**Kick-off: competition robot with arm and lifting ramp**

A school team needs one robot for this season's game. Two drivers steer it by radio. It hangs inflated rings on a rack, then in the closing seconds lifts two partner robots off the floor. We build one, on a school budget, so cost matters a great deal. The students must be able to repair it between matches.

**Game rules**
- At the start it fits within 965 mm long, 711 mm wide and 1,219 mm high. It may grow afterwards.
- It weighs at most 54.4 kg without battery and bumpers.
- It uses the kit's 12 V, 18 Ah battery (181 x 167 x 76 mm), 120 A main breaker, controller and radio. Each motor circuit is limited to 40 A.

**Rings**
- A ring weighs 0.7 kg and measures about 800 mm across, with a soft tube about 230 mm thick.
- The robot picks rings up from the floor and holds them with their centre up to 2.0 m high.

**Lifting partners**
- It carries two robots of 68 kg each, with their wheels at least 305 mm above the floor.
- Partners drive on by themselves. Their wheel tracks run from 480 to 760 mm, between wheel centres, on wheels 25 mm wide.
- The climb should average no more than 15 degrees.
- Raising takes at most 12 s once partners are aboard.
- They must stay up when power is cut.

**Driving and duty**
- Top speed is at least 2 m/s on indoor carpet, and it must turn easily on the spot.
- A match lasts a little over two minutes. Expect hard knocks from other robots.
- One red button stops everything.
- The battery is changed between matches without taking anything else off.

Please report any target you can't meet, with the size of the gap.

# The design

**1. What governs the design**

The ramp governs. Two robots weigh 667 N each and need nearly 2 m of lane, but the machine may start only 965 mm long. The rings are light, yet at 2 m high every gram at the arm's tip counts. The mass limit presses on everything, so a mechanism should do two jobs where it can.

**2. A ramp that folds over once**

- Wings hinged at both sides would each need a lift of their own: 667 N at about 0.35 m is 233 N·m a side. Folded upright they would also crowd the arm.
- I choose two wedges stacked on the chassis. The upper one turns over rearward about a hinge at the tail, so both slopes form one long ramp. The lower lanes slope 11 degrees and the upper ones about 9.
- Two hooks drop over strikers at the hinge, so the open wedges act as one beam.

Fixed lanes would end 323 mm from the centreline, but a 760 mm track puts the wheel's outer face at 392 mm. Each of the four lane plates therefore slides out 100 mm on elastic cord and reaches 423 mm. Pins on the opposite wedge hold the plates in until the ramp opens.

**3. Lifting at the far end**

With the robots in mid-lane, 0.46 and 1.39 m from the nose pivot, they ask 667 x 1.85 = 1,230 N·m there. The ramp's estimated 28 kg adds about 280. A drive at the nose would have to give all 1,510 N·m.

Two legs on the upper wedge do it with far less:

- Their rollers first bear 1.56 m from the nose, so they carry 970 N.
- That acts 0.277 m from the leg shaft: 270 N·m, or about 290 with friction.
- The gearmotor gives 60 N·m. Chains of 12:30 and 12:28 make 350 of it, about 308 after losses. A slip clutch limits the legs to about 400.
- At the end the legs stand plumb and the chains are nearly unloaded. The worm holds without power.

Each side chain pulls 145 / 0.0425 = 3.4 kN. A single row breaks at 11 kN, only 3.2 times that, so the lift chains are double, at 22 kN. The shafts are 15 mm heat-treated steel, with bushes close beside the side chains to keep bending down.

**4. The arm also opens the ramp**

A motor at the fold would add mass for one movement a match. Instead, the arm lies back through the ramp's slot and extends. A finger on its slider pushes the upper wedge past its balance point. I estimate 235 N at the start, or 265 with friction. The winch is rated at 275 N and stalls at 640. Two hydraulic shock absorbers catch the fall, about 75 J, over its last 46 degrees.

**5. Reaching 2 m from a low start**

A rigid arm of that length doesn't fit. An elbow puts a motor halfway up: 1 kg at 1 m costs the shoulder 10 N·m. I use a telescope: an 18 mm square tube inside a 25 mm one, with 900 mm of stroke.

- **Extension:** one line pulls the slider out and another pulls it home, both from one drum. At full stroke the shoe and mouth pads are still about 135 mm apart, middle to middle. The ring and cradle bend the slider with about 14 N·m; over 616 mm³ that is 23 MPa.
- **Shoulder:** the level, extended arm takes about 33 N·m, of which the ring is 0.7 x 9.81 x 2.0 = 14. I design for 40. A 125:1 worm gearmotor and a 10:48 chain give 45 rated and 140 peak. The sprocket is bolted to the arm's foot, so the 12 mm shaft carries no torque. Ball bearings sit in two 6 mm cheeks.
- **Grip:** a powered jaw of 1 kg would add 20 N·m at the shoulder. Two bent strip hoops hold the ring by squeezing its soft tube into a gap of about 200 mm.

**6. A chassis that turns easily**

Six 152 mm wheels stand in line, three a side, with the middle pair 3 mm lower so the robot pivots on it. Each side has two motors through 12:1 gears and a 15:22 chain, 17.6:1 in all. Free speed is 5,310 / 17.6 = 302 rpm, or 2.4 m/s. The wheels slip at about 23 N·m a side, well below the motors' stall, so traction sets the push.

The frame is 25 x 3 mm 6061 tube, welded. Axle plates are bolted on and slotted to tension the chains.

**7. Power and leads**

The battery lies in a tray at the tail. It is unstrapped, lifted over two low tabs and slid out under the stowed ramp. The main breaker's red button cuts every drive. Electronics stand on one plywood board under the lanes. Arm leads loop round the shoulder shaft and leave through a grommet; ramp leads have slack at the nose and fold.

**8. Making one robot**

- **Frames:** sawn and drilled 6061 square tube, welded. Long tapers are routed.
- **Plates, lugs, cheeks and legs:** laser-cut 6061, with bearing and pivot seats reamed afterwards. Welded pairs are reamed in line afterwards, since heat moves them; only the lift's middle plate is reamed first and welded in on mandrels.
- **Lane plates and tray:** laser-cut and bent on a brake.
- **Spacers, hubs and pulleys:** turned aluminium or acetal.
- **Hoops:** bent aluminium strip.
- **Lift shafts:** bright 42CrMo4 bar with routed key seats.
- **Bought:** wheels, chains, sprockets, bearings, motors, gearboxes, shock absorbers and all electrics.

No piece needs a mould or die, which one robot could never repay.

**9. Assembly and service**

1. Weld the chassis; fit axle plates, gearboxes, wheels and chains.
2. Fit the wired board, tray, cheeks and shoulder motor.
3. Build the lower wedge and pin it at the nose.
4. Build the upper wedge with its lift and pin it at the tail.
5. Lower the complete arm between the cheeks and push the shaft through.
6. Finish the leads, slide the battery in and try each axis.

To refold the ramp, one person pins the lane plates in and the hooks open, turns the wedge over and pulls the pins.

**10. Check against the brief**

| Target | Verdict |
|---|---|
| 965 x 711 mm | Length **missed** by 0.5 to 2.5 mm: exactly 965 over the shock absorbers' buttons when level, but the low middle wheels tilt it, adding (144 - 88) x 3 / 362 = 0.5 when rocked back and (422 - 124) x 3 / 362 = 2.5 when rocked forward. The shock absorbers must sit further forward, and their braking be worked out anew. Width met on paper: 707 over the ring tabs; to be measured on the finished robot |
| 1,219 mm high | Met with the arm leaned back 42 degrees: about 1,175 |
| 54.4 kg | **Missed:** estimated 58 kg without battery, nearly 4 kg over |
| Two 68 kg robots at 305 mm | Height met: lowest lane about 340 mm; strength of frames, hinges and hooks to be worked out, then tested |
| Tracks 480 to 760 mm | Lanes met: spread, they run from 212 to 423 mm each side of centre. The wheel stops end at 325, so tracks over 675 mm miss them; stops that slide or fold out must be added, since the widest wheels begin at 367 and the starting width ends at 355 |
| 15 degrees average | Met: 11 and 9; a short entry lip stands at 32 |
| Raised in 12 s | Met by calculation: 95 degrees at 11 deg/s is 8.6 s |
| Stays up without power | Met by the worm; to be tested under load |
| Floor pick-up | Reach met: with the arm fully in, the lower hoop leg comes down to about 2.5 mm. Rocked forward, it sits 1,390 x 3 / 362 = 11.5 mm lower and digs in, so the arm must stop higher there; the grip is to be tested |
| Ring centre at 2.0 m | Met: about 2.25 |
| 2 m/s | 2.4 free-running; to be tested on carpet |
| Turning on the spot, hard knocks | To be tested; the bumpers aren't in the model yet, and whether the starting size counts them must be asked |
| Kit electrics, 40 A a motor | Met: 40 A breakers for the drive motors, 30 A for the other three |
| Battery change, one stop button | Battery change met. The button cuts every drive, but is reached from the open side, under the lane. That puts a hand among moving parts, so the breaker must move to where it is pressed from outside the ramp; its place and leads have to be worked out |
| School budget | Not costed; parts must be priced and the school's limit asked before ordering |
| Two-minute match | To be tested, for charge and motor heat: 120 A throughout would take 120 x 2.5 / 60 = 5 Ah, and a battery drained that fast gives far less than its rated 18 |
| Repair between matches | Not shown: a wheel hangs on one M10 bolt, but the board lies under the ramp; changing a speed controller there must be timed |

Weak spots of the design as it stands:

- The excess mass comes largely from the thick lanes, strong lift and shock absorbers. It must come off before inspection. Frame tube with 2 mm walls instead of 3 would save about 23 m x 0.22 kg/m = 5 kg, but bending stresses rise by a third, so the strength of ramp and chassis has to be worked out first. At 58 - 5 = 53 kg only 1.4 kg is left for the covers and wheel stops, all by estimate, so the robot must be weighed with them on.
- The lift has 6 % in hand over its starting load and the winch 4 %. A partner standing 150 mm too near the toe uses up the lift's. Both gearmotors' ratings need confirming. If they fall short, the lift must be geared slower, with 3.4 s in hand, and the winch needs a thinner drum.
- A wheel on the overhanging edge of a lane may bend it about 10 mm, by estimate. That leaves 340 - 10 = 330 mm, but a trial load must show that it springs back.
- If the arm jams at stall, its tube sees about 110 MPa near the foot welds, close to what welded 6061 stands. The shoulder's speed controller must be held to 70 % of full voltage, which brings this to 110 x 0.7 = 77 MPa but slows the arm.
- Chains and hinges are unguarded, so hands stay clear whenever the breaker is on. Covers over the chains must keep fingers out, at the cost of some mass. The hinges have to stay open, since strikers and horns swing round them, so their pinch points must be marked in yellow. The model below still lacks all these changes, and it can't go to the workshop until the covers, the wheel stops, the places of breaker and shock absorbers and the tube's wall are settled.

design.py (build123d, millimetres) builds the pieces and their assembly, and ends with product, the parts list, where each made piece names the folder of its shop programs. Its other words: bodies: what moves as one, the first standing still; joins: how the copies of a body hold; joints: a tree, each at 0 in the pose drawn; stops: copies that meet at the end of a range; couples: gears, screws, belts and cables; followers: pushed along until they touch; rolls: how it runs on the floor; springs: their two ends; cables: drawn only; order: each copy with the way it comes from, and how far; show: about six seconds of the product at work; along: threaded on before the wire is fixed; bends: pressed aside as the other moves; carries: the load of its use; yearly: how many are made in a year; spec: the ratings, loads, sizes and flows of such a product; drives: what moves each axis; tools: tool points with their payload; tolerances: datums, sizes and fits that matter, by piece. Part 1 of 4:

FILE: design.py
"""A 2007 FRC robot: six-wheel chassis, telescoping ring arm, and a ramp of two wedges that unfolds and rises on two legs.

x runs rearward, y from the left side to the right, z up. In the ramp, u runs down the slope and w stands square to it.
In the arm, s runs up the tube and v points to its back.
"""

import math
from contextlib import contextmanager
from functools import cache

from build123d import *


def sin(degrees):
    return math.sin(math.radians(degrees))


def cos(degrees):
    return math.cos(math.radians(degrees))


def tan(degrees):
    return math.tan(math.radians(degrees))


# ---------------------------------------------------------------- stock and standard sizes
TUBE, WALL = 25, 3  # one-inch square tube in the nearest metric stock
HALF = TUBE / 2
THIN, MEDIUM, THICK, LEAF = 3, 4, 6, 10  # aluminium plate
CLEAR = {3: 3.4, 4: 4.5, 5: 5.5, 6: 6.6, 10: 10.2}  # clearance holes
VENT = 3.5  # lets the air out of a tube that is welded shut
SERVICE_PIN = 4.5  # holes for the 4 mm pins that the crew puts in to refold the ramp or carry the robot
SHAFT, LIFT_SHAFT = 12, 15
SHAFT_BORE, SPACER_BORE = SHAFT + 0.03, SHAFT + 0.2  # reamed to slide on it, and drilled to hang loose
PIN_HOLE, GUIDE_HOLE = 5.1, 4.1  # located by the shank of an M5 or M4 screw
LEAD_IN = 0.5  # chamfer at both ends of a reamed seat
KEYWAYS = {SHAFT: (4, 3.5), LIFT_SHAFT: (5, 4.5)}  # DIN 6885: the key's side, and its floor from the shaft's axis
KEYS = {"Long key": (SHAFT, 22), "Lever key": (LIFT_SHAFT, 22), "Lift key": (LIFT_SHAFT, 36)}  # shaft and length
PIVOT, PIVOT_PLAY, PIVOT_THREAD = 8, 0.04, 11  # ISO 7379 shoulder bolts, and the length of their M6 thread
PITCH, ROLLER, TOOTH_WIDTH = 9.525, 5.08, 4.3  # ANSI 35 chain and its sprockets
ROW_PITCH = 10.13  # of ANSI 35-2
LINK_HEIGHT, CHAIN_WIDTH = 9, 10  # over the plates; the pins' ends are undrawn
HUB_CIRCLE = 47.6  # the kit's six-hole pattern on wheels and plate sprockets
HUB_BORE, HUB_PILOT_D = 28.6, 28.5  # of the plate sprockets, and what centres them
SIDES = {"left": -1, "right": 1}


def pitch_radius(teeth):
    return PITCH / 2 / sin(180 / teeth)


def centres(small, large, links):
    """Distance between two sprockets that a chain of so many links fits."""
    free = links - (small + large) / 2
    return PITCH / 4 * (free + math.sqrt(free**2 - 2 * ((large - small) / math.pi) ** 2))


# ---------------------------------------------------------------- chassis
LENGTH, WIDTH = 940, 650
NOSE, TAIL = -LENGTH / 2, LENGTH / 2
INSIDE = WIDTH / 2 - TUBE  # inner face of all outer rails
RAIL_Y = INSIDE + HALF
RAIL_Z = 100.5
RAIL_TOP = RAIL_Z + HALF
INNER_Y = 217.5  # inner wheel rails
BAY = INNER_Y - HALF  # half the room between them
CROSS_X = (-177.5, 87.5, 250.5)
TOWER_Y = 88.5  # rails under the shoulder
POST_X, POST_HEIGHT, CAP = 452.5, 41, 3
TIE_X, TIE_D, TIE_THREAD, TIE_ROLLER_D = 276, 10, 14, 14
TIE_LENGTH = INSIDE - INNER_Y - HALF
BUMPER_RAIL_X, BUMPER_SILL_X, BUMPER_DIAGONAL = (-458, 458), (368, 456), (752, -17)

WHEEL_D, WHEEL_WIDTH, WHEEL_Y = 152.4, 25, 264
TREAD = 13
CENTRE_DROP = 3  # the middle wheels sit low, so that it turns easily
WHEELBASE = 38 * PITCH
AXLES = {"front": (-WHEELBASE, WHEEL_D / 2 + CENTRE_DROP), "middle": (0, WHEEL_D / 2), "rear": (WHEELBASE, WHEEL_D / 2 + CENTRE_DROP)}
AXLE_BOLT_X = 46
TAKE_UP = 3  # axles and the shoulder's gearmotor slide so far each way, to tension their chains
BEARING_D, BEARING_WIDTH, AXLE_D = 22, 6, 10  # ball bearing 6900
SPROCKET_RING, RING_BORE, RING_PILOT, RING_SPIGOT, AXLE_SPACER_D = 9, 18, 4, 5.5, 14
RING_SEAT = BEARING_D - 0.01
WHEEL_TEETH, OUTPUT_TEETH = 22, 15
CHAIN_Y = [WHEEL_Y - n * (SPROCKET_RING + TOOTH_WIDTH) + TOOTH_WIDTH / 2 for n in (1, 2)]
FRONT_LINKS, MIDDLE_LINKS, REAR_LINKS = 98, 56, 60


def meet(a, ra, b, rb):
    """The upper of the two points that lie ra from a and rb from b."""
    d = math.dist(a, b)
    along = (ra**2 - rb**2 + d**2) / (2 * d)
    up = math.sqrt(ra**2 - along**2)
    ex, ez = (b[0] - a[0]) / d, (b[1] - a[1]) / d
    return a[0] + along * ex - up * ez, a[1] + along * ez + up * ex


GEARBOX = meet(AXLES["middle"], centres(OUTPUT_TEETH, WHEEL_TEETH, MIDDLE_LINKS), AXLES["rear"], centres(OUTPUT_TEETH, WHEEL_TEETH, REAR_LINKS))
GEARBOX_DEPTH, GEARBOX_BOLTS = 44, (-59, -46, 46, 59)
FIRST_STAGE, SECOND_STAGE = 50 / 14, 47 / 14
MOTOR_D, MOTOR_LENGTH, MOTOR_X, MOTOR_DROP, MOTOR_SCREWS = 64, 110, 33, 45, 50.8

BOARD_X, BOARD_Y, BOARD_NOTCH, BOARD_THICK = (-440, 100), 195, (-188, 78), 6
BOARD_TOP = RAIL_TOP + BOARD_THICK
BOARD_BOLTS = [(x, side * y) for x, y in ((-425, TOWER_Y), (CROSS_X[0], 60), (CROSS_X[1], 185)) for side in (-1, 1)]
EAR = 3  # thickness of the electric units' screw ears
UNITS = {  # piece: its two screws from its middle, and where its copies stand on the board
    "Speed controller": ((0, 30), [(-20, -150), (45, -150), (-20, 150), (45, 150), (-400, 150), (-150, 150), (-85, 150)]),
    "Robot controller": ((80, 0), [(-225, -148)]),
    "Radio modem": ((0, 38), [(-352, -145)]),
    "Main breaker": ((0, 32), [(-412, -140)]),
    "Backup battery": ((0, 34), [(-95, -150)]),
    "Distribution block": ((0, 36), [(-125, 0)]),
    "Small breaker panel": ((0, 58), [(-45, 10)]),
    "Drive breaker block": ((0, 50), [(38, 10)]),
}
BATTERY = (167, 181, 76)  # 12 V 18 Ah, lying on its side
TRAY_X, TRAY_WALL_Y, TRAY_FLANGE_Y = (270, 270 + BATTERY[0]), 95, 153
TRAY_FLOOR, TRAY_SHEET, TRAY_BEND, TRAY_BOLT_Y = 60, 2, 2, 107
TRAY_TABS, TRAY_TAB_RISE = (25, 70), 7
STUB_Y = TRAY_WALL_Y + TRAY_BEND  # the chassis is open at the tail, where the battery slides out
PLUG, PLUG_SCREW_Y = (395, -132), 9.5  # on the tray's flange

# ---------------------------------------------------------------- lower wedge
SLOPE = 11
DECK = (NOSE + HALF, 354)  # x and z of u = w = 0, on top of the lower diagonals
SILL_Z = 169.5  # the wedge's bottom rails
SILL_TOP = SILL_Z + HALF
SILL_END, REAR_TUBE_X = 463, 449.5
LANE_Y = 124.5  # inner diagonals
STOP_TOP = 422  # wheel stops
SLOT_TIE_U = 376
LOWER_TUBES_U = (100, 465, 830)
NOSE_PIVOT, NOSE_LUG_Y = (NOSE + HALF, 135), 205
TILT_RANGE = 11
CENTRING_X, CENTRING_BOLT_X = 60, 30
CENTRING_TONGUE, CENTRING_FLARE = (RAIL_TOP + 4 - SILL_Z, 5), (20, 3, 10)  # where its bend starts, and its half width; angle, radius and length
GUSSET_X = (207, 268)
POST_HOLES_Z, HEAD_HOLE_Y, FOOT_HOLE_Y = (272, 286), 180, 171


def deck(u, w):
    """x and z of a point of the ramp."""
    return DECK[0] + u * cos(SLOPE) + w * sin(SLOPE), DECK[1] - u * sin(SLOPE) + w * cos(SLOPE)


def u_at_x(x, w):
    return (x - DECK[0] - w * sin(SLOPE)) / cos(SLOPE)


def u_at_z(z, w):
    return (DECK[1] + w * cos(SLOPE) - z) / sin(SLOPE)


def z_at_x(x, w):
    return deck(u_at_x(x, w), w)[1]


# ---------------------------------------------------------------- upper wedge
GAP = 12  # between the wedges' frames; both lane plates lie in it
UPPER_W, UPPER_BACK = GAP + HALF, GAP + TUBE
TOP_Z, TOP_SLOPE = 339.5, 1  # top rails: their middle at the tail
TOP_LENGTH = 875  # they end at the front lane tube, so that the plates' lips slide past
SLOT_Y = 77.5  # inner rails
UPPER_TUBES_U = (63, 526, 898)
RAIL_HOLE_U, TOP_BAR_HOLE_Y, SPINE_HOLES = 268, 15, [(662, 73), (700, 73)]
TAPER_LAND = 1.5  # tapers end blunt
FOLD, FOLD_RANGE, KNUCKLE = (475, 179), 178, 11  # hinge, between the planes of the lanes
STRIKER_R, HOOK_PIVOT, HOOK_THICK, HOOK_LIFT = 52, (450, 127), 5, 20  # latch
LATCH_PLAY = 0.7  # the hooks drop half a degree before the wedge reaches the floor
HOOK_PIN = Vector(4, 18)  # from its pivot: the hole by which a lifted hook is pinned open
STRIKER_OPEN = (FOLD[0] + STRIKER_R * sin(FOLD_RANGE), FOLD[1] + STRIKER_R * cos(FOLD_RANGE))
HINGE_BOLT = 25  # spans the fork of an upper and an inner leaf
LOWER_LEAF_Y, INNER_LEAF_Y = INSIDE - 2 * LEAF - 1, INSIDE - LEAF - HINGE_BOLT
DAMPER = (443, 205, 134)  # the nose of each shock absorber's case
DAMPER_D, DAMPER_PITCH, DAMPER_LENGTH, DAMPER_STROKE, DAMPER_BUTTON, DAMPER_NUT = 25, 1.5, 103, 40, 12, 8
HORN_R, HORN_ANGLE, HORN_NOSE = 50, 14.5, 7  # its nose from the hinge, and from straight above it


def top_rail_z(x, above=0):
    """Height of the top rail's middle line, or of a line above it."""
    return TOP_Z + (TAIL - x) * tan(TOP_SLOPE) + above / cos(TOP_SLOPE)


# lane plates and what guides, pulls and catches them
PLATE, PLATE_BEND, SPREAD = 3, 10, 100
OVERTRAVEL = 5  # pushed in so far, a plate has its catch hole centred under the pin
TAIL_BEND_U = u_at_z(SILL_TOP + 0.3, 0) - (PLATE_BEND + PLATE) * tan(SLOPE / 2)
LANES = {  # u of the plate's flat part, its y, and the tubes under it
    "lower": ((68, TAIL_BEND_U), (112, 323), LOWER_TUBES_U),
    "upper": ((UPPER_TUBES_U[0] - HALF, 926), (68, 323), UPPER_TUBES_U),
}
LIPS = {"lower": (1, SLOPE, 35), "upper": (-1, 23, 36)}  # way along u, angle and length: over the rear tube to the hinge, and down to the floor
HOLD_IN_U = {"lower": 430, "upper": 681}  # a service pin through the outer diagonal holds the plate in
GUIDE_Y, GUIDE_D, GUIDE_HEIGHT = {"lower": (238, 283), "upper": (196, 283)}, 10, 5.5
CLOSE_SLOT, WIDE_SLOT = GUIDE_D + 0.3, GUIDE_D + 2  # the middle slot, beside the cord, steers a plate; the others only hold it down
CATCH = {"lower": (800, LANE_Y), "upper": (835, SLOT_Y)}  # u and y of the pin on each wedge: near the hinge, clear of the wheels' track
CATCH_D, CATCH_LENGTH, CATCH_NOTCH, CATCH_SWING = 6, 50, 7, 2  # the last: how far its arc takes it along the plate
LANE_EDGE = {"lower": LANE_Y + HALF, "upper": SLOT_Y + HALF}  # where the lane tubes start
CORD_START, CORD_TURN, CORD_END = 12, 139, 7  # from there: the spool on the plate, the sheave, and the spool on the tube
CORD_D, CORD_OFF, CORD_END_OFF = 4, 7, 19.5  # as stretched; its distance from plate and tube, and its fixed end's from the plate
SPOOL_HEIGHT, SPOOL_NECK, SHEAVE_ROOT, SHEAVE_BOLT = 11, 7, 12, 12
SHEAVE_R = (SHEAVE_ROOT + CORD_D) / 2
PAD_U = (46, 66)

# lift
LIFT_W, LEVER_U = 60.5, 585
PINION_TEETH, LIFT_TEETH, CENTRE_TEETH, SIDE_LINKS, CENTRE_LINKS = 12, 28, 30, 60, 42
SIDE_SLACK = 0.9  # off the side chains' centres; the tensioners take it up
COUNTER_U = LEVER_U + centres(PINION_TEETH, LIFT_TEETH, SIDE_LINKS) - SIDE_SLACK
LIFT_MOTOR_U = COUNTER_U - centres(PINION_TEETH, CENTRE_TEETH, CENTRE_LINKS)
TENSIONER, TENSIONER_D, TENSIONER_WIDTH, TENSIONER_THROW = (740, 30), 25, 20, 7  # u and w of its middle
LIFT_MOTOR_SCREWS = [(-30, -14), (-30, 14), (32, 0)]
LEVER_LENGTH, LEVER_TAIL, LEVER_ROOT, LEVER_TIP, LEVER_THICK = 281, 34, 25, 18, 8  # root and tip are half widths
LEVER_RISE, LEVER_CIRCLE = 12.5, 36
TUCKED, UPRIGHT, LIFT_END = -5, 90, 95  # the rollers lie inside the top rails; the legs stand plumb; the end of their range
LEVER_RELIEF, RELIEF_FLOOR = (44, 82), 17.5  # clears the middle lane tube when tucked
HUB_LENGTH, LEVER_HUB, LIFT_HUB = 12, 10, 37  # of the drive's and the levers' sprockets beyond their teeth, and of the lift's others over all
DOUBLE_WIDTH = ROW_PITCH + TOOTH_WIDTH
SPROCKET_Y = 295  # outer face of the side sprockets
LEVER_Y = SPROCKET_Y - DOUBLE_WIDTH - LEVER_HUB - LEVER_THICK
KEY_SLIDE = KEYS["Lever key"][1] + LEVER_THICK + 1  # a lever's key is laid in beside it and slid home
ROLLER_D, ROLLER_WIDTH, SLEEVE_D = 40, 14, 12
SHAFT_PLATE_WIDTH, SHAFT_PLATE_Y = 50, INSIDE + 4  # close to the chains, whose pull bends the shafts
BUSH_D, BUSH_LENGTH, BUSH_FLANGE = 21, 12, 3  # flanged plain bearing 15 x 21 x 12, in an H7 seat
LIFT_SHAFT_LENGTH = 630
GEAR_CHEEK_GAP, CHEEK_BOLT = 54, 65  # its shoulder bolts end 1 short of the gearmotor, so that they locate and clamp
CENTRE_TEETH_Y, CENTRE_HUB_BACK = -12, 6  # the face of the centre sprockets toward the spine, and the large one's hub on that side
CHAIN_SLANT = math.degrees(math.asin((pitch_radius(LIFT_TEETH) - pitch_radius(PINION_TEETH)) / (COUNTER_U - LEVER_U)))
CHAIN_GUIDE, CHAIN_GUIDE_SCREWS = (62, 16, 30), (-15, 5)
CHAIN_GUIDE_Z = pitch_radius(PINION_TEETH) + LINK_HEIGHT / 2 + 0.4 + CHAIN_GUIDE[1] / 2
LEVER_SWITCH = (44, -1.5)  # on the middle lane tube: from its outer end, and from its axis toward the plate

# ---------------------------------------------------------------- arm
SHOULDER, LEAN, SHOULDER_RANGE = (-365, 265), 27, (-120, 46)  # laid back, it stops before its line meets the bridge
ARM_OFFSET = 25  # the shaft passes in front of the tube
CHEEK_Y, CHEEK_BOLTS = TOWER_Y - HALF - THICK, (-405, -315, -215)
SMALL_TEETH, SHOULDER_TEETH, SHOULDER_LINKS, SHOULDER_MOTOR_DIP = 10, 48, 64, 36.5
SHOULDER_CENTRES = centres(SMALL_TEETH, SHOULDER_TEETH, SHOULDER_LINKS)
SHOULDER_MOTOR = (SHOULDER[0] + SHOULDER_CENTRES * cos(SHOULDER_MOTOR_DIP), SHOULDER[1] - SHOULDER_CENTRES * sin(SHOULDER_MOTOR_DIP))
SHOULDER_CAN = (-136, 36, -31)  # the end of each gearmotor's can, where its leads leave, from its output
WINCH_CAN, LIFT_CAN = (24, -110, -23), (12, 3, -148)
MOTOR_NOSE_D, MOTOR_NOSE = 24, 23  # holds the shoulder gearmotor's outer bearing close to its pinion
WORM_SCREWS = [(28 * cos(a), 28 * sin(a)) for a in (0, 120, 240)]
SHOULDER_BEARING, BEARING_FLANGE = 24, 1.5  # flanged ball bearing F6901
SHOULDER_SEAT = SHOULDER_BEARING - 0.01
SHOULDER_HUB, HUB_PILOT, SHOULDER_SHAFT, SHAFT_HEAD = 26, 4.5, (-94, 77.5), 3
CABLE_HOLE, CABLE_HOLE_D = (SHOULDER[0] - 12, SHOULDER[1] - 46), 22
FOOT_Y = HALF + MEDIUM
FOOT_BOLTS = [(-HUB_CIRCLE / 2 * cos(a), HUB_CIRCLE / 2 * sin(a)) for a in (-90, -30, 30, 90)]  # v and s from the shaft
FOOT_SCREW = (66, 128)  # the arm's leads are tied to it
PEG_R, PEG_LENGTH, BUFFER_D, BUFFER_LENGTH = 55, 21, 16, 14  # end stops
PEG_SWING = (SHOULDER_RANGE[1] - SHOULDER_RANGE[0]) / 2
PEG_ANGLE = PEG_SWING - SHOULDER_RANGE[1]  # from straight down
BUFFER_ANGLE = PEG_SWING + 2 * math.degrees(math.asin((SLEEVE_D + BUFFER_D) / 4 / PEG_R))
BUFFERS = [(SHOULDER[0] + end * PEG_R * sin(BUFFER_ANGLE), SHOULDER[1] - PEG_R * cos(BUFFER_ANGLE)) for end in (-1, 1)]
SWITCH, SWITCH_HOLES, SWITCH_LEVER = (28, 16, 10), [(-11.1, -5.15), (11.1, 5.15)], 2.2  # V3 microswitch, and the height of its pressed leaf
LIMIT_X, LIMIT_Z = PEG_R + SLEEVE_D / 2 + SWITCH_LEVER + SWITCH[1] / 2, SHOULDER[1] - 16.5
POT_SHAFT, POT_BUSH, POT_PITCH, POT_SCREW_X, STANDOFF = 6, 10, 0.75, 26, 25
POT_BORE, POT_DEPTH = POT_SHAFT + 0.05, 18

ARM_WALL, ARM_S = 2.5, (-160, 880)
ARM_HOLES, ARM_HOLE_PITCH, ARM_HOLE_D, ARM_FIRST_HOLE = 23, 25.4, 6, 175
SLIDER, SLIDER_WALL, SLIDER_S, STROKE = 18, 2, (-135, 945), 900
SLOT_WIDTH, LUG_S = 8, (-72, -18)
SLOT_END = LUG_S[0] + math.sqrt(SLOT_WIDTH**2 - MEDIUM**2) / 2  # middle of its round end, which stops the lug
FINGER_V, FINGER_S = 100, (-15, 5)  # the lug's finger
HOME_SWITCH = (86, FINGER_S[0] - SWITCH_LEVER - SWITCH[1] / 2)  # under the finger
SHOE, SHOE_LENGTH, SHOE_PIN = 19.4, 20, 4
DRUM, DRUM_D, DRUM_LENGTH, DRUM_Y, WINCH_SHAFT, WINCH_FLAT = (55, -100), 28, 26, -7.5, 10, 4
LINE, DRUM_BORE = 1.5, WINCH_SHAFT + 0.03
DRUM_R = (DRUM_D + LINE) / 2
LUG_HOLES = [(DRUM[0] - DRUM_R, -38), (18, -40)]  # both lines run parallel to the arm, so that neither goes slack
SPRING_WIRE, SPRING_R, SPRING_EYES = 1.5, 5, 30  # in the return line: wire, coil radius, and the eyes' centres as fitted
STROKE_PULLEY, STROKE_PULLEY_D, PULLEY_WIDTH, PULLEY_Y = (64, 182), 30, 7, 5
REAR_PAD_WIDTH = HALF + PULLEY_Y - 0.5
MOUTH_S, PAD_LENGTH, FRONT_PAD_V, REAR_PAD_V, MOUTH_PULLEY_D, SLIDE_PLAY = 891, 18, -17, 22, 14, 0.25
MOUTH_BLOCK, MOUTH_BLOCK_S, MOUTH_BLOCK_BOLTS = (34, 14), 827, (-9, 9)
RING_SWITCH, RING_BRACKET_S = (-22, 672), (626, 689)
LEAF_SIZE, WHISKER_SIZE, SWITCH_STRIP = (25, 15), (70, 15), 0.3  # length and rise, and their strip; the whisker reaches a ring in the hoops

YOKE_S, YOKE_BOLTS, PRONG_S, PRONG_WIDTH = (905, 945), (915, 935), (885, 1025), 22
HOOP_TIP, HOOP_SPLAY = (195, 1097), 5  # y and s of the fixed leg's tip
STRIP, STRIP_WIDTH, HOOP_R = 3, 20, 80
HOOP = [(245, 62), (30, 100), (45, 13)]  # each straight and the bend after it
FREE_LEG, SPLICE, SPLICE_HOLES = 165, 36, (11, 27)
HOOP_BOLTS = (88, 149)  # from the tip
TAB_WIDTH, TAB_FOOT, TAB_ANGLE, TAB_LENGTH, TAB_BEND = 22, (-10, 13), 47, 180, 4


def hoop_bolt(down):
    """y and s of a point of the right hoop's fixed leg, so far below its tip."""
    return HOOP_TIP[0] + down * sin(HOOP_SPLAY), HOOP_TIP[1] - down * cos(HOOP_SPLAY)


def hoop_stations():
    """Start and heading of each straight of a hoop's middle line."""
    point, heading, stations = Vector(0, 0), Vector(0, -1), []
    for straight, bend in HOOP:
        stations.append((point, heading))
        centre = point + heading * straight + heading.rotate(Axis.Z, -90) * HOOP_R
        heading = heading.rotate(Axis.Z, -bend)
        point = centre + heading.rotate(Axis.Z, 90) * HOOP_R
    return [*stations, (point, heading)]


# ================================================================ ways to build a piece
def square_tube(x0, x1, start=0, end=0, taper=None, size=TUBE, wall=WALL, across=(), down=(), vent=None):
    """Tube along x. start, end: mitres. taper: (x where it leaves the full section, its rise in degrees, the face z that it starts from, its way along x).
    across: (x, z, d) through both sides; down: (x, d) through top and bottom; vent: x of a hole in the bottom."""
    h = size / 2
    with BuildPart() as piece:
        with BuildSketch(Plane.YZ.offset(x0 - size)):
            Rectangle(size, size)
            Rectangle(size - 2 * wall, size - 2 * wall, mode=Mode.SUBTRACT)
        extrude(amount=x1 - x0 + 2 * size)
        with BuildSketch(Plane.XZ):
            Polygon((x0 - size * tan(start), -size), (x1 - size * tan(end), -size), (x1 + size * tan(end), size), (x0 + size * tan(start), size), align=None)
        extrude(amount=size, both=True, mode=Mode.INTERSECT)
        if taper:
            x, angle, face, way = taper
            run, out = way * size / tan(angle), math.copysign(1, face)
            with BuildSketch(Plane.XZ):
                Polygon((x - run / 10, face + out * size / 10), (x + run, face + out * size / 10), (x + run, face - out * size), align=None)
            extrude(amount=size, both=True, mode=Mode.SUBTRACT)
        for x, z, d in across:
            with Locations((x, 0, z)):
                Cylinder(d / 2, size, rotation=(90, 0, 0), mode=Mode.SUBTRACT)
        for x, d in down:
            with Locations((x, 0, 0)):
                Cylinder(d / 2, size, mode=Mode.SUBTRACT)
        if vent is not None:
            with Locations((vent, 0, -h)):
                Cylinder(VENT / 2, size, mode=Mode.SUBTRACT)
    return piece.part


def plate(outline, thickness, holes=(), discs=(), slots=(), windows=(), corner=0, seats=()):
    """Flat piece on z = 0. outline: corners, each with its own radius if it has a third number. holes, discs: (x, y, d); slots: (x0, y0, x1, y1, width); seats: (x, y, d) with a lead-in at both ends."""
    with BuildPart() as piece:
        with BuildSketch() as sketch:
            for corners, mode in [(outline, Mode.ADD)] + [(window, Mode.SUBTRACT) for window in windows]:
                with BuildLine():
                    FilletPolyline(*[c[:2] for c in corners], radius=[c[2] if len(c) > 2 else corner for c in corners], close=True)
                make_face(mode=mode)
            for x, y, d in discs:
                with Locations((x, y)):
                    Circle(d / 2)
            for x, y, d in holes:
                with Locations((x, y)):
                    Circle(d / 2, mode=Mode.SUBTRACT)
            for x0, y0, x1, y1, width in slots:
                SlotCenterPoint(((x0 + x1) / 2, (y0 + y1) / 2), (x1, y1), width, mode=Mode.SUBTRACT)
        extrude(sketch.sketch, amount=thickness, dir=(0, 0, 1))
        for x, y, d in seats:
            with Locations((x, y, thickness), Location((x, y, 0), (180, 0, 0))):
                CounterSinkHole(d / 2, d / 2 + LEAD_IN, counter_sink_angle=90)
    return piece.part


def oblong(x0, x1, y0, y1):
    return [(x0, y0), (x1, y0), (x1, y1), (x0, y1)]


def lip(x, way, y0, y1, thickness, angle, radius, length, corner):
    """Carries a sheet on z = 0 on from its edge at x, that way along x: a bend upward, and a straight with rounded corners."""
    axis = Axis((x, 0, thickness + radius), (0, -way, 0))
    with BuildPart() as piece:
        with BuildSketch(Plane.YZ.offset(x)):
            Polygon(*oblong(y0, y1, 0, thickness), align=None)
        revolve(axis=axis, revolution_arc=angle)
        add(plate([(x, y0, 0), (x + way * length, y0), (x + way * length, y1), (x, y1, 0)], thickness, corner=corner).rotate(axis, angle))
    return piece.part


def key_seat(shaft, start, end):
    """The pocket on +x of a shaft along z, for a key from start to end, as a tool to cut with."""
    key, floor = KEYWAYS[shaft]
    with BuildPart() as tool:
        with BuildSketch(Plane.YZ.offset(floor)):
            SlotCenterPoint((0, (start + end) / 2), (0, end), key)
        extrude(amount=key)
    return tool.part


def turned(profile, bore, holes=(), set_screw=None, lead_in=False):
    """Round piece about z. profile: (d, z) from bottom to top; holes: (x, y, d) along z; set_screw: (z, d) from +x into the bore."""
    with BuildPart() as piece:
        with BuildSketch(Plane.XZ):
            Polygon((bore / 2, profile[0][1]), *[(d / 2, z) for d, z in profile], (bore / 2, profile[-1][1]), align=None)
        revolve(axis=Axis.Z)
        if lead_in:
            chamfer(piece.edges().filter_by(GeomType.CIRCLE).group_by(SortBy.RADIUS)[0], LEAD_IN)
        for x, y, d in holes:
            with Locations((x, y, 0)):
                Cylinder(d / 2, 4 * profile[-1][1], mode=Mode.SUBTRACT)
        if set_screw:
            with BuildSketch(Plane.YZ):
                with Locations((0, set_screw[0])):
                    Circle(set_screw[1] / 2)
            extrude(amount=max(d for d, z in profile), mode=Mode.SUBTRACT)
    return piece.part


def spacer(d, bore, length, edge=0.3):
    return turned([(d - 2 * edge, 0), (d, edge), (d, length - edge), (d - 2 * edge, length)], bore)


def hub_holes(d):
    return [(HUB_CIRCLE / 2 * cos(a), HUB_CIRCLE / 2 * sin(a), d) for a in range(30, 360, 60)]


def sheave(root, flange, bore, set_screw=None):
    """Pulley with a flat-bottomed groove for the line."""
    rim = (PULLEY_WIDTH - 4) / 2
    return turned([(flange, 0), (flange, rim), (root, rim), (root, PULLEY_WIDTH - rim), (flange, PULLEY_WIDTH - rim), (flange, PULLEY_WIDTH)], bore, set_screw=set_screw)


def switch_holes(x, y, turn=0):
    return [(x + a * cos(turn) - b * sin(turn), y + a * sin(turn) + b * cos(turn), 3) for a, b in SWITCH_HOLES]


# ================================================================ chassis
def wheel_rail_holes():
    return [(x, 0, CLEAR[5]) for x in (-TIE_X, TIE_X, *(x + end * AXLE_BOLT_X for x, z in AXLES.values() for end in (-1, 1)))]


@cache
def make_side_rail():
    return square_tube(NOSE, TAIL, across=wheel_rail_holes() + [(x, 0, 5) for x in BUMPER_RAIL_X])


@cache
def make_inner_rail():
    return square_tube(NOSE + TUBE, TAIL - TUBE, across=wheel_rail_holes() + [(GEARBOX[0] + x, 0, CLEAR[5]) for x in GEARBOX_BOLTS])


@cache
def make_end_tube():
    return square_tube(-INSIDE, INSIDE, vent=0)


@cache
def make_tail_stub():
    """Closes a wheel bay at the tail, and carries the tray."""
    return square_tube(STUB_Y, INSIDE, down=[(TRAY_BOLT_Y, CLEAR[5])])


@cache
def make_cross_tube():
    """Drilled for board and tray alike, so that all three are one piece."""
    return square_tube(-BAY, BAY, down=[(y, CLEAR[5]) for x, y in BOARD_BOLTS + tray_bolts() if x in CROSS_X])


@cache
def make_tower_rail():
    return square_tube(NOSE + TUBE, CROSS_X[0] - HALF, across=[(x, 0, CLEAR[5]) for x in CHEEK_BOLTS], down=[(BOARD_BOLTS[0][0], CLEAR[5])])


@cache
def make_corner_post():
    return square_tube(0, POST_HEIGHT)


@cache
def make_nose_lug():
    """Stands on the front end tube; the lower wedge's pivot bolt screws into it."""
    foot = RAIL_TOP - NOSE_PIVOT[1]
    return plate(oblong(-KNUCKLE, KNUCKLE, foot, 0), LEAF, [(0, 0, 6)], [(0, 0, 2 * KNUCKLE)])


def axle_plate(axle_z):
    drop = axle_z - RAIL_Z
    outline = [(-58, 11), (-58, -14), (0, -50, 12), (58, -14), (58, 11)]
    slots = [(x - TAKE_UP, 0, x + TAKE_UP, 0, CLEAR[5]) for x in (-AXLE_BOLT_X, AXLE_BOLT_X)]
    return plate(outline, THIN, [(0, drop, CLEAR[10])], slots=slots, corner=3)


@cache
def make_end_axle_plate():
    return axle_plate(AXLES["front"][1])


@cache
def make_middle_axle_plate():
    return axle_plate(AXLES["middle"][1])


@cache
def make_outer_axle_spacer():
    """Its small end bears on the bearing's inner ring, its collar backs the axle's head."""
    length = INSIDE - THIN - WHEEL_Y - WHEEL_WIDTH
    return turned([(AXLE_SPACER_D - 0.6, 0), (AXLE_SPACER_D, 0.3), (AXLE_SPACER_D, 2), (21, 2), (21, length - 0.3), (20.4, length)], CLEAR[10])


def inner_bearing_y(rows):
    """It lies in the last sprocket ring, under the chain: at wheel slip it carries 0.7 kN, of the 1.27 that it may."""
    return CHAIN_Y[rows - 1] + TOOTH_WIDTH / 2 - RING_PILOT


@cache
def make_bearing_spacer(rows):
    return spacer(AXLE_SPACER_D, CLEAR[10], WHEEL_Y + WHEEL_WIDTH - 2 * BEARING_WIDTH - inner_bearing_y(rows))


@cache
def make_inner_axle_spacer(rows):
    return spacer(AXLE_SPACER_D, CLEAR[10], inner_bearing_y(rows) - BAY)


@cache
def make_sprocket_ring():
    """Its pilot centres a sprocket on z = 0, and its spigot goes into the wheel's inner pocket or the seat of the ring before it."""
    spigot, top = BEARING_D - 0.1, SPROCKET_RING + RING_SPIGOT
    profile = [(HUB_PILOT_D - 1, -RING_PILOT), (HUB_PILOT_D, 0.5 - RING_PILOT), (HUB_PILOT_D, 0), (56, 0), (57, 0.5), (57, SPROCKET_RING - 0.5),
               (56, SPROCKET_RING), (spigot, SPROCKET_RING), (spigot, top - 0.5), (spigot - 1, top)]
    with BuildPart() as piece:
        add(turned(profile, RING_BORE, hub_holes(CLEAR[4])))
        with Locations(Location((0, 0, -RING_PILOT), (180, 0, 0))):
            Cylinder(RING_SEAT / 2, BEARING_WIDTH, align=(Align.CENTER, Align.CENTER, Align.MAX), mode=Mode.SUBTRACT)
            Cone(RING_SEAT / 2, RING_SEAT / 2 + LEAD_IN, LEAD_IN, align=(Align.CENTER, Align.CENTER, Align.MAX), mode=Mode.SUBTRACT)
    return piece.part


@cache
def make_rail_spacer():
    """Ties the wheel rails together; tapped M5 at both ends."""
    with BuildPart() as piece:
        add(spacer(TIE_D, 4.2, TIE_LENGTH))
        with Locations((0, 0, TIE_LENGTH), Rot(180, 0, 0)):
            Hole(2.5, TIE_THREAD)
    return piece.part


@cache
def make_chain_roller():
    """Turns loose on a rail spacer, and carries a chain's slack run."""
    return spacer(TIE_ROLLER_D, TIE_D + 0.2, TIE_LENGTH - 1)


@cache
def make_electronics_board():
    (x0, x1), (notch_x, notch_y) = BOARD_X, BOARD_NOTCH
    outline = [(x0, -BOARD_Y), (x1, -BOARD_Y), (x1, BOARD_Y), (x0, BOARD_Y), (x0, notch_y), (notch_x, notch_y, 1), (notch_x, -notch_y, 1), (x0, -notch_y)]
    ears = [(x + end * dx, y + end * dy, CLEAR[4]) for (dx, dy), spots in UNITS.values() for x, y in spots for end in (-1, 1)]
    return plate(outline, BOARD_THICK, ears + [(x, y, CLEAR[5]) for x, y in BOARD_BOLTS], corner=4)


def tray_bolts():
    return [(x, side * TRAY_BOLT_Y) for x in (CROSS_X[2], TAIL - HALF) for side in (-1, 1)]


def tray_flange(side):
    """Outline and holes of the flat part of a flange, whose ears lie on the last cross tube and a tail stub."""
    (x0, x1), front, ear = TRAY_X, CROSS_X[2] - HALF, STUB_Y + TRAY_SHEET
    outline = [(x1, STUB_Y, 0), (x1, ear, 0), (TAIL, ear, 3), (TAIL, TRAY_FLANGE_Y, 3), (front, TRAY_FLANGE_Y, 3), (front, ear, 3), (x0, ear, 0), (x0, STUB_Y, 0)]
    holes = [(x, y, CLEAR[5]) for x, y in tray_bolts()] + [(PLUG[0], PLUG[1] + end * PLUG_SCREW_Y, CLEAR[4]) for end in (-1, 1)]
    return [(x, side * y, r) for x, y, r in outline], [hole for hole in holes if hole[1] * side > 0]


@cache
def make_battery_tray():
    """A hat section, open to the tail but for two low tabs: the battery is lifted over them and slides out under the stowed ramp."""
    t, r = TRAY_SHEET, TRAY_BEND
    with BuildPart() as piece:
        with BuildSketch(Plane.YZ.offset(TRAY_X[0])):
            with BuildLine():
                for up, low, high in ((0, r + t, r), (t, r, r + t)):
                    half = [(TRAY_WALL_Y - up, TRAY_FLOOR + up), (TRAY_WALL_Y - up, RAIL_TOP + up), (STUB_Y + t, RAIL_TOP + up)]
                    FilletPolyline(*[(-y, z) for y, z in half[::-1]], *half, radius=[high, low, low, high])
                for y in (-STUB_Y - t, STUB_Y + t):
                    Line((y, RAIL_TOP), (y, RAIL_TOP + t))
            make_face()
        extrude(amount=TRAY_X[1] - TRAY_X[0], dir=(1, 0, 0))
        for side in (-1, 1):
            outline, holes = tray_flange(side)
            add(Pos(0, 0, RAIL_TOP) * plate(outline, t, holes))
            add(Pos(0, 0, TRAY_FLOOR) * lip(TRAY_X[1], 1, *sorted(side * y for y in TRAY_TABS), t, 90, r, TRAY_TAB_RISE, 3))
    return piece.part


# ================================================================ shoulder
def cheek(holes, rear, slots=()):
    x, z = SHOULDER
    outline = [(-440, RAIL_Z - HALF), (-192, RAIL_Z - HALF), *rear, (x + 88, z + 22, 10), (x - 88, z + 22, 10), (x - 88, z - 40)]
    window = [(-418, 132, 10), (-300, 132, 10), (-312, 195, 10), (-418, 195, 10)]
    return plate(outline, THICK, [*[(x, RAIL_Z, CLEAR[5]) for x in CHEEK_BOLTS], *holes], slots=slots, windows=[window], corner=3, seats=[(x, z, SHOULDER_SEAT)])


@cache
def make_drive_cheek():
    x, z = SHOULDER_MOTOR
    switches = [(SHOULDER[0] + end * (LIMIT_X - b), LIMIT_Z + a, 3) for end in (-1, 1) for a, b in SWITCH_HOLES]
    dx, dz = TAKE_UP * cos(SHOULDER_MOTOR_DIP), -TAKE_UP * sin(SHOULDER_MOTOR_DIP)
    slots = [(x + a - dx, z + b - dz, x + a + dx, z + b + dz, d) for a, b, d in [(0, 0, MOTOR_NOSE_D + 0.5), *[(a, b, CLEAR[6]) for a, b in WORM_SCREWS]]]
    return cheek([*[(x, z, 6) for x, z in BUFFERS], *switches], [(-192, 205, 10)], slots)


@cache
def make_idle_cheek():
    return cheek([(SHOULDER[0] + end * POT_SCREW_X, SHOULDER[1], 5) for end in (-1, 1)] + [(*CABLE_HOLE, CABLE_HOLE_D)], [(-192, 120, 10)])


@cache
def make_pot_bracket():
    return plate(oblong(-POT_SCREW_X - 9, POT_SCREW_X + 9, -12, 12), MEDIUM, [(0, 0, POT_BUSH), (-POT_SCREW_X, 0, CLEAR[5]), (POT_SCREW_X, 0, CLEAR[5])], corner=5)


@cache
def make_standoff():
    return spacer(10, CLEAR[5], STANDOFF)


@cache
def make_shoulder_shaft():
    """Slides through the F6901 bearings up to its head; the potentiometer's shaft is clamped in its left end."""
    length, d = SHOULDER_SHAFT[1] - SHOULDER_SHAFT[0], SHAFT - 0.01
    with BuildPart() as piece:
        add(turned([(14, 0), (15, 0.5), (15, SHAFT_HEAD), (d, SHAFT_HEAD), (d, length - 0.8), (d - 1.6, length)], 0))
        with Locations((0, 0, length)):
            Hole(POT_BORE / 2, POT_DEPTH)
        with BuildSketch(Plane.YZ):
            with Locations((0, length - 6)):
                Circle(1.5)
        extrude(amount=d, mode=Mode.SUBTRACT)
    return piece.part


@cache
def make_shoulder_hub():
    """Sets the big sprocket off from the foot plate and centres it on the shaft."""
    pilot = HUB_PILOT_D
    profile = [(57, 0), (58, 0.5), (58, SHOULDER_HUB), (pilot, SHOULDER_HUB), (pilot, SHOULDER_HUB + HUB_PILOT - 0.5), (pilot - 1, SHOULDER_HUB + HUB_PILOT)]
    return turned(profile, SHAFT_BORE, hub_holes(CLEAR[5]), (SHOULDER_HUB / 2, 5), lead_in=True)


@cache
def make_long_shoulder_spacer():
    return spacer(16, SPACER_BORE, CHEEK_Y - BEARING_FLANGE - FOOT_Y - 0.2)


@cache
def make_short_shoulder_spacer():
    return spacer(16, SPACER_BORE, CHEEK_Y - BEARING_FLANGE - FOOT_Y - SHOULDER_HUB - HUB_PILOT - 0.2)


@cache
def make_stop_peg():
    return spacer(SLEEVE_D, 6, PEG_LENGTH)


# ================================================================ arm
@cache
def make_arm_tube():
    """Perforated in both sides; the slider's lug runs in the slot in its back."""
    with BuildPart() as piece:
        add(square_tube(*ARM_S, wall=ARM_WALL, across=[(ARM_FIRST_HOLE + n * ARM_HOLE_PITCH, 0, ARM_HOLE_D) for n in range(ARM_HOLES)]))
        with BuildSketch(Plane.XY):
            SlotCenterPoint(((SLOT_END + ARM_S[1]) / 2, 0), (ARM_S[1], 0), SLOT_WIDTH)
        extrude(amount=TUBE, mode=Mode.SUBTRACT)
    return piece.part


def foot_plate(back, holes):
    front = [(-8, -135), (-8, -62, 10), (-58, -22, 15), (-58, 22, 15), (-8, 62, 10), (-8, 161)]
    shared = [(v - ARM_OFFSET, s, CLEAR[5]) for v, s in FOOT_BOLTS]
    return plate(front + back, MEDIUM, shared + holes, corner=3, seats=[(-ARM_OFFSET, 0, SHAFT_BORE)])


@cache
def make_winch_foot_plate():
    v, s = DRUM
    screw_tip = (HOME_SWITCH[0] - SWITCH_HOLES[1][0], HOME_SWITCH[1] + SWITCH_HOLES[1][1], CLEAR[4])
    return foot_plate([(101, 134), (92, -118, 10), (55, -135, 10)], [(*FOOT_SCREW, 5), screw_tip, (v, s, 13), *[(v + a, s + b, CLEAR[5]) for a, b in WORM_SCREWS]])


@cache
def make_pulley_foot_plate():
    v, s = STROKE_PULLEY
    return foot_plate([(v - 14, 147, 5), (v - 14, s + 14, 8), (v + 22, s + 14), (101, 134), (95, 20, 10), (8, -62, 10), (8, -135)], [(v, s, POT_BUSH)])


@cache
def make_mouth_plate():
    top, block_v = MOUTH_S + 11, -HALF - MOUTH_BLOCK[1] / 2
    outline = [(-8, 765), (8, 765), (8, MOUTH_S - 30), (30, MOUTH_S - 10), (30, top), (-27, top), (-27, 800)]
    return plate(outline, THIN, [(FRONT_PAD_V, MOUTH_S, CLEAR[5]), (REAR_PAD_V, MOUTH_S, CLEAR[5]), *[(block_v, MOUTH_BLOCK_S + s, CLEAR[5]) for s in MOUTH_BLOCK_BOLTS]], corner=3)


def drilled_bar(length, width, height, holes):
    """Bar along x about its middle; holes: (x, z, d) along y."""
    with BuildPart() as piece:
        Box(length, width, height)
        for x, z, d in holes:
            with Locations((x, 0, z)):
                Cylinder(d / 2, width, rotation=(90, 0, 0), mode=Mode.SUBTRACT)
    return piece.part


@cache
def make_mouth_block():
    """Keeps the slotted tube from spreading under the mouth plates."""
    return drilled_bar(MOUTH_BLOCK[0], TUBE, MOUTH_BLOCK[1], [(s, 0, CLEAR[5]) for s in MOUTH_BLOCK_BOLTS])


@cache
def make_front_pad():
    """Its groove guides the slider sideways."""
    floor = -FRONT_PAD_V - SLIDER / 2 - SLIDE_PLAY
    with BuildPart() as piece:
        with Locations((0, 0, 2)):
            Box(PAD_LENGTH, TUBE, 18)
        with Locations((0, 0, floor)):
            Box(PAD_LENGTH, SLIDER + 2 * SLIDE_PLAY, TUBE, align=(Align.CENTER, Align.CENTER, Align.MIN), mode=Mode.SUBTRACT)
        Cylinder(PIN_HOLE / 2, TUBE, rotation=(90, 0, 0), mode=Mode.SUBTRACT)
    return piece.part


@cache
def make_rear_pad():
    """Bears on the slider's back beside the mouth pulley, and stops the lug."""
    return drilled_bar(PAD_LENGTH, REAR_PAD_WIDTH, 20, [(0, REAR_PAD_V - SLIDER / 2 - SLIDE_PLAY - 10, PIN_HOLE)])


@cache
def make_mouth_pulley():
    return sheave(MOUTH_PULLEY_D, 19, PIN_HOLE)


@cache
def make_stroke_pulley():
    """The line takes a full turn round it: nine turns over the stroke, which an endless sensor counts from the home switch."""
    return sheave(STROKE_PULLEY_D, 35, POT_BORE, (PULLEY_WIDTH / 2, 3))


@cache
def make_drum():
    """The two lines are knotted behind the holes in its flanges, with 5 of room to the foot plate; one winds on where the other has wound off."""
    flange = DRUM_D + 12
    profile = [(flange, 0), (flange, 2), (DRUM_D, 2), (DRUM_D, DRUM_LENGTH - 2), (flange, DRUM_LENGTH - 2), (flange, DRUM_LENGTH)]
    return turned(profile, DRUM_BORE, [(0, DRUM_D / 2 + 2.5, LINE + 1)], (DRUM_LENGTH / 2, 5), lead_in=True)


@cache
def make_switch_pad():
    """Brings the home switch into the plane of the lug."""
    return plate(oblong(-17, 17, -11, 11), MEDIUM, switch_holes(0, 0), corner=2)


@cache
def make_switch_bracket():
    return plate(oblong(-32, -4, *RING_BRACKET_S), THIN, switch_holes(*RING_SWITCH, 90), corner=2)


@cache
def make_slider():
    return square_tube(*SLIDER_S, size=SLIDER, wall=SLIDER_WALL, across=[(SLIDER_S[0] + SHOE_LENGTH / 2, 0, SHOE_PIN)], down=[(s, CLEAR[5]) for s in YOKE_BOLTS])


@cache
def make_slider_shoe():
    """Plugs the slider's tail and runs inside the arm tube."""
    plug = SLIDER - 2 * SLIDER_WALL - 0.2
    with BuildPart() as piece:
        with BuildSketch():
            RectangleRounded(SHOE, SHOE, 1.5)
        extrude(amount=-SHOE_LENGTH)
        with BuildSketch():
            RectangleRounded(plug, plug, 1.5)
        extrude(amount=SHOE_LENGTH)
        with Locations((0, 0, SHOE_LENGTH / 2)):
            Cylinder(SHOE_PIN / 2 + 0.05, SHOE, rotation=(90, 0, 0), mode=Mode.SUBTRACT)
    return piece.part


@cache
def make_shove_lug():
    """Both lines pull on it. Its finger's face is square to the arm and reaches 20 past the bridge's lower edge, so that it pushes along the arm without friction."""
    root, ear = SLIDER / 2, LUG_HOLES[0][1] - 6
    finger = [(66, FINGER_S[0]), (FINGER_V, FINGER_S[0]), (FINGER_V, FINGER_S[1]), (33, FINGER_S[1])]
    outline = [(root, LUG_S[0], 0), (27, LUG_S[0]), (31, ear, 2), (49, ear), *finger, (33, LUG_S[1], 2), (root, LUG_S[1], 0)]
    return plate(outline, MEDIUM, [(v, s, 4) for v, s in LUG_HOLES], corner=3)


@cache
def make_yoke():
    def prong(s, edge):
        return HOOP_TIP[0] + (HOOP_TIP[1] - s) * tan(HOOP_SPLAY) + edge * PRONG_WIDTH / 2, s

    right = [(*prong(YOKE_S[0], -1), 8), prong(PRONG_S[0], -1), prong(PRONG_S[0], 1), prong(PRONG_S[1], 1), prong(PRONG_S[1], -1), (*prong(YOKE_S[1], -1), 12)]
    holes = [(end * hoop_bolt(down)[0], hoop_bolt(down)[1], CLEAR[5]) for down in HOOP_BOLTS for end in (-1, 1)]
    return plate(right + [(-y, *rest) for y, *rest in right[::-1]], MEDIUM, holes + [(0, s, CLEAR[5]) for s in YOKE_BOLTS], corner=4)


@cache
def make_hoop_link():
    y = hoop_bolt(HOOP_BOLTS[0])[0]
    return plate(oblong(-y - 11, y + 11, -STRIP_WIDTH / 2, STRIP_WIDTH / 2), STRIP, [(-y, 0, CLEAR[5]), (y, 0, CLEAR[5])], corner=6)


def hoop_holes(spliced):
    """Middle, direction and size of each hole of a hoop."""
    stations = hoop_stations()
    spots = [(0, down, CLEAR[5]) for down in HOOP_BOLTS] + [(1, HOOP[1][0] / 2, CLEAR[5])] + [(3, along, CLEAR[4]) for along in SPLICE_HOLES if spliced]
    return [(stations[n][0] + stations[n][1] * along, stations[n][1].rotate(Axis.Z, -90), d) for n, along, d in spots]


def hoop(free_leg, spliced):
    stations = hoop_stations()
    with BuildPart() as piece:
        with BuildLine() as path:
            for (point, heading), (straight, bend), (after, _) in zip(stations, HOOP, stations[1:]):
                Line(point, point + heading * straight)
                TangentArc(point + heading * straight, after, tangent=heading)
            Line(stations[-1][0], stations[-1][0] + stations[-1][1] * free_leg)
        with BuildSketch(Plane.XZ):
            Rectangle(STRIP, STRIP_WIDTH)
        sweep(path=path.wire())
        for point, way, d in hoop_holes(spliced):
            with Locations(Plane(point, z_dir=way)):
                Cylinder(d / 2, 3 * STRIP, mode=Mode.SUBTRACT)
    return piece.part


@cache
def make_right_hoop():
    return hoop(FREE_LEG, False)


@cache
def make_left_hoop():
    """Its free leg is a strip of its own."""
    return hoop(SPLICE, True)


@cache
def make_hoop_finger():
    return plate(oblong(2, FREE_LEG, -STRIP_WIDTH / 2, STRIP_WIDTH / 2), STRIP, [(x, 0, CLEAR[4]) for x in SPLICE_HOLES], corner=4)


@cache
def make_ring_tab():
    """Leans outward from the hoop's curve, along the ring's rim."""
    way, centre = Vector(cos(TAB_ANGLE), sin(TAB_ANGLE)), Vector(TAB_FOOT[1], STRIP + TAB_BEND)
    out = way.rotate(Axis.Z, -90)
    with BuildPart() as piece:
        with BuildSketch(Plane.XZ):
            with BuildLine():
                tips = []
                for z, r in ((0, TAB_BEND + STRIP), (STRIP, TAB_BEND)):
                    Line((TAB_FOOT[0], z), (TAB_FOOT[1], z))
                    TangentArc((TAB_FOOT[1], z), centre + out * r, tangent=(1, 0))
                    tips.append(Line(centre + out * r, centre + out * r + way * TAB_LENGTH) @ 1)
                Line(*tips)
                Line((TAB_FOOT[0], 0), (TAB_FOOT[0], STRIP))
            make_face()
        extrude(amount=TAB_WIDTH / 2, both=True)
        Cylinder(CLEAR[5] / 2, 4 * STRIP, mode=Mode.SUBTRACT)
    return piece.part


# ================================================================ lower wedge
LANE_INSIDE, HEAD_Z = LANE_Y - HALF, DECK[1] - HALF


@cache
def make_sill():
    return square_tube(NOSE, SILL_END, across=[(CENTRING_X + end * CENTRING_BOLT_X, 0, CLEAR[5]) for end in (-1, 1)] + [(x, 0, 5) for x in BUMPER_SILL_X])


@cache
def make_lower_outer_diagonal():
    """Runs out in a long taper on the sill."""
    return square_tube(u_at_x(NOSE + TUBE, -HALF), u_at_z(SILL_TOP, -TAPER_LAND), -SLOPE, taper=(u_at_z(SILL_TOP, -TUBE), SLOPE, -HALF, 1),
                       across=[(BUMPER_DIAGONAL[0], BUMPER_DIAGONAL[1] + HALF, 5)], down=[(HOLD_IN_U["lower"], SERVICE_PIN)])


@cache
def make_lower_inner_diagonal():
    return square_tube(u_at_x(NOSE + TUBE, -HALF), u_at_x(REAR_TUBE_X - HALF, -HALF), -SLOPE, -SLOPE, down=[(CATCH["lower"][0], CATCH_D)], vent=60)


@cache
def make_front_post():
    return square_tube(SILL_TOP, HEAD_Z - HALF, across=[(z, 0, VENT) for z in POST_HOLES_Z])

@cache
def make_head_tube():
    """Tops the front posts, and again the wheel stop above them."""
    return square_tube(LANE_INSIDE, WIDTH / 2, down=[(HEAD_HOLE_Y, CLEAR[5])])


@cache
def make_stop_post():
    return square_tube(DECK[1], STOP_TOP - TUBE, vent=DECK[1] + 21)


@cache
def make_foot_tube():
    return square_tube(LANE_INSIDE, INSIDE, down=[(FOOT_HOLE_Y, CLEAR[5])])


@cache
def make_slot_tie():
    return square_tube(-LANE_Y - HALF, LANE_Y + HALF)


@cache
def make_rear_tube():
    return square_tube(-INSIDE, INSIDE, vent=0)


def lane_tube(wedge, cord, switch=False):
    """Carries a lane plate on its top; x runs inward from the outer rail. The guides' screws hold in both walls."""
    length = INSIDE - LANE_EDGE[wedge]
    across = [(length - CORD_END, HALF - CORD_END_OFF, 3), (length - CORD_TURN, HALF - CORD_OFF - SHEAVE_R, 6)] * cord + switch_holes(*LEVER_SWITCH, 180) * switch
    return square_tube(0, length, down=[(INSIDE - y, 4) for y in GUIDE_Y[wedge]], across=across, vent=None if cord else 74)


@cache
def make_lower_lane_tube():
    return lane_tube("lower", cord=True)


@cache
def make_wedge_lug():
    """Hangs from the foot tube and turns on the nose pivot."""
    return plate(oblong(-KNUCKLE, KNUCKLE, 0, SILL_Z - HALF - NOSE_PIVOT[1]), LEAF, discs=[(0, 0, 2 * KNUCKLE)], seats=[(0, 0, PIVOT)])


@cache
def make_gusset():
    x0, x1 = GUSSET_X
    return plate([(x0, SILL_Z), (x1, SILL_Z), (x1, z_at_x(x1, -5)), (x0, z_at_x(x0, -5))], THIN, corner=2)


def centring_blank(more=0):
    """x runs down. more: what is added to its tongue for the flare."""
    (end, half), tip = CENTRING_TONGUE, 2 if more else 0
    side = [(-9, 39), (34, 39), (34, 8), (-end - 4, half, 0), (more - end, half, tip)]
    return plate(side + [(x, -y, *r) for x, y, *r in side[::-1]], THIN, [(0, way * CENTRING_BOLT_X, CLEAR[5]) for way in (-1, 1)], corner=2)


@cache
def make_centring_plate():
    """Its tongue is flared outward: it finds the chassis rail from 4 off, and stands 1.2 clear of it when the wedge is down."""
    end, half = CENTRING_TONGUE
    with BuildPart() as piece:
        add(centring_blank())
        add(lip(-end, 1, -half, half, THIN, *CENTRING_FLARE, 2))
    return piece.part


@cache
def make_damper_bracket():
    """Laps the rear tube's front; the shock absorber is screwed through it."""
    return plate([(-25, SILL_TOP - 3 - DAMPER[2]), (-25, -18, 12), (25, -18, 12), (25, SILL_TOP - 3 - DAMPER[2])], LEAF, [(0, 0, DAMPER_D)], corner=2)


@cache
def make_lower_leaf():
    """Wraps three sides of the rear tube; its rear edge stops the striker when the ramp is open."""
    front, rear, under, stop = REAR_TUBE_X - HALF - 0.3, REAR_TUBE_X + HALF, SILL_Z - HALF, STRIKER_OPEN[0] - (PIVOT - PIVOT_PLAY) / 2
    horn = [(front, under), (front, SILL_TOP - 2), (front - 8, SILL_TOP - 2, 3), (front - 8, 142, 10)]
    outline = [*horn, (front + 1, 117, 6), (stop, 117, 3), (stop, 142, 10), (FOLD[0] + 8, FOLD[1] - 6), (FOLD[0], SILL_TOP), (rear, SILL_TOP), (rear, under)]
    pin = Vector(HOOK_PIVOT) + HOOK_PIN.rotate(Axis.Z, HOOK_LIFT)
    return plate(outline, LEAF, [(*HOOK_PIVOT, 6), (pin.X, pin.Y, SERVICE_PIN)], [(*FOLD, 2 * KNUCKLE)], seats=[(*FOLD, PIVOT)])


@cache
def make_latch_hook():
    """Drops behind the striker; until then its tail bears under the rear tube, and its back does when it is lifted."""
    catch, roof = STRIKER_OPEN[0] + PIVOT / 2 + LATCH_PLAY - HOOK_PIVOT[0], STRIKER_OPEN[1] + PIVOT / 2 + 0.6 - HOOK_PIVOT[1]
    tail = SILL_Z - HALF - HOOK_PIVOT[1]
    back = [(x, (tail - x * sin(HOOK_LIFT)) / cos(HOOK_LIFT), 3) for x in (catch + 9, 16)]
    outline = [(-10, -10, 8), (10, -10, 8), (14, roof, 2), (catch, roof), (catch, -4, 0.5), (catch + 2.5, -4, 1), (catch + 13, 13, 2), *back, (0, tail - 4, 3), (-6, tail), (-10, tail)]
    return plate(outline, HOOK_THICK, [(HOOK_PIN.X, HOOK_PIN.Y, SERVICE_PIN)], seats=[(0, 0, PIVOT)])


def lane_blank(wedge, more=0):
    """The right plate's flat part: x is u and y is y. more: what is added for its lip. The slots' ends stop it, in and out.
    A notch passes its own wedge's pin; the other wedge's pin holds it in, on the lower plate by a tongue under the upper inner rail."""
    ((u0, u1), (y0, y1), slots_u), (inner, outer), way = LANES[wedge], GUIDE_Y[wedge], LIPS[wedge][0]
    (own_u, own_y), (catch_u, catch_y) = CATCH[wedge], CATCH["upper" if wedge == "lower" else "lower"]
    edge, floor = lane_inside(wedge), own_y + CATCH_NOTCH + OVERTRAVEL
    notch = [(own_u - CATCH_NOTCH, y0), (own_u - CATCH_NOTCH, floor), (own_u + CATCH_NOTCH, floor), (own_u + CATCH_NOTCH, edge)]
    (u0, r0), (u1, r1) = [(u + way * more, 5 * bool(more)) if end == way else (u, 5) for end, u in ((-1, u0), (1, u1))]
    holes = [(slots_u[1] + HALF + CORD_OFF, LANE_EDGE[wedge] + CORD_START, 3), (HOLD_IN_U[wedge], RAIL_Y + OVERTRAVEL, SERVICE_PIN)]
    catch = (catch_u - CATCH_SWING, catch_y + OVERTRAVEL, catch_u + CATCH_SWING, catch_y + OVERTRAVEL, CATCH_D + 2 * OVERTRAVEL)
    slots = [(u, inner - SPREAD + (width - GUIDE_D) / 2, u, outer + OVERTRAVEL - (width - GUIDE_D) / 2, width) for u, width in zip(slots_u, (WIDE_SLOT, CLOSE_SLOT, WIDE_SLOT))]
    return plate([(u0, y0, r0), *notch, (u1, edge, r1), (u1, y1, r1), (u0, y1, r0)], PLATE, holes, slots=[*slots, catch], corner=5)


def lane_inside(wedge):
    """y of the plate's inner edge at its rear."""
    return SLOT_Y - HALF if wedge == "lower" else LANES[wedge][1][0]


@cache
def make_lane_plate(wedge, side):
    """Spread, it springs back from a wheel of 333 N anywhere on it: about 200 MPa and 10 mm at the worst, against a yield of 276."""
    (ends, (_, outside), _), (way, angle, length) = LANES[wedge], LIPS[wedge]
    with BuildPart() as piece:
        add(lane_blank(wedge))
        add(lip(ends[way > 0], way, lane_inside(wedge), outside, PLATE, angle, PLATE_BEND, length, 5))
        if side < 0:
            mirror(about=Plane.XZ, mode=Mode.REPLACE)
    return piece.part


@cache
def make_plate_guide():
    neck = PLATE + 0.5
    return turned([(GUIDE_D, 0), (GUIDE_D, neck), (19, neck), (19, GUIDE_HEIGHT - 1), (17, GUIDE_HEIGHT)], GUIDE_HOLE)


@cache
def make_cord_spool():
    return turned([(12, 0), (12, CORD_OFF - 2), (SPOOL_NECK, CORD_OFF - 2), (SPOOL_NECK, CORD_OFF + 2), (12, CORD_OFF + 2), (12, SPOOL_HEIGHT)], CLEAR[3])
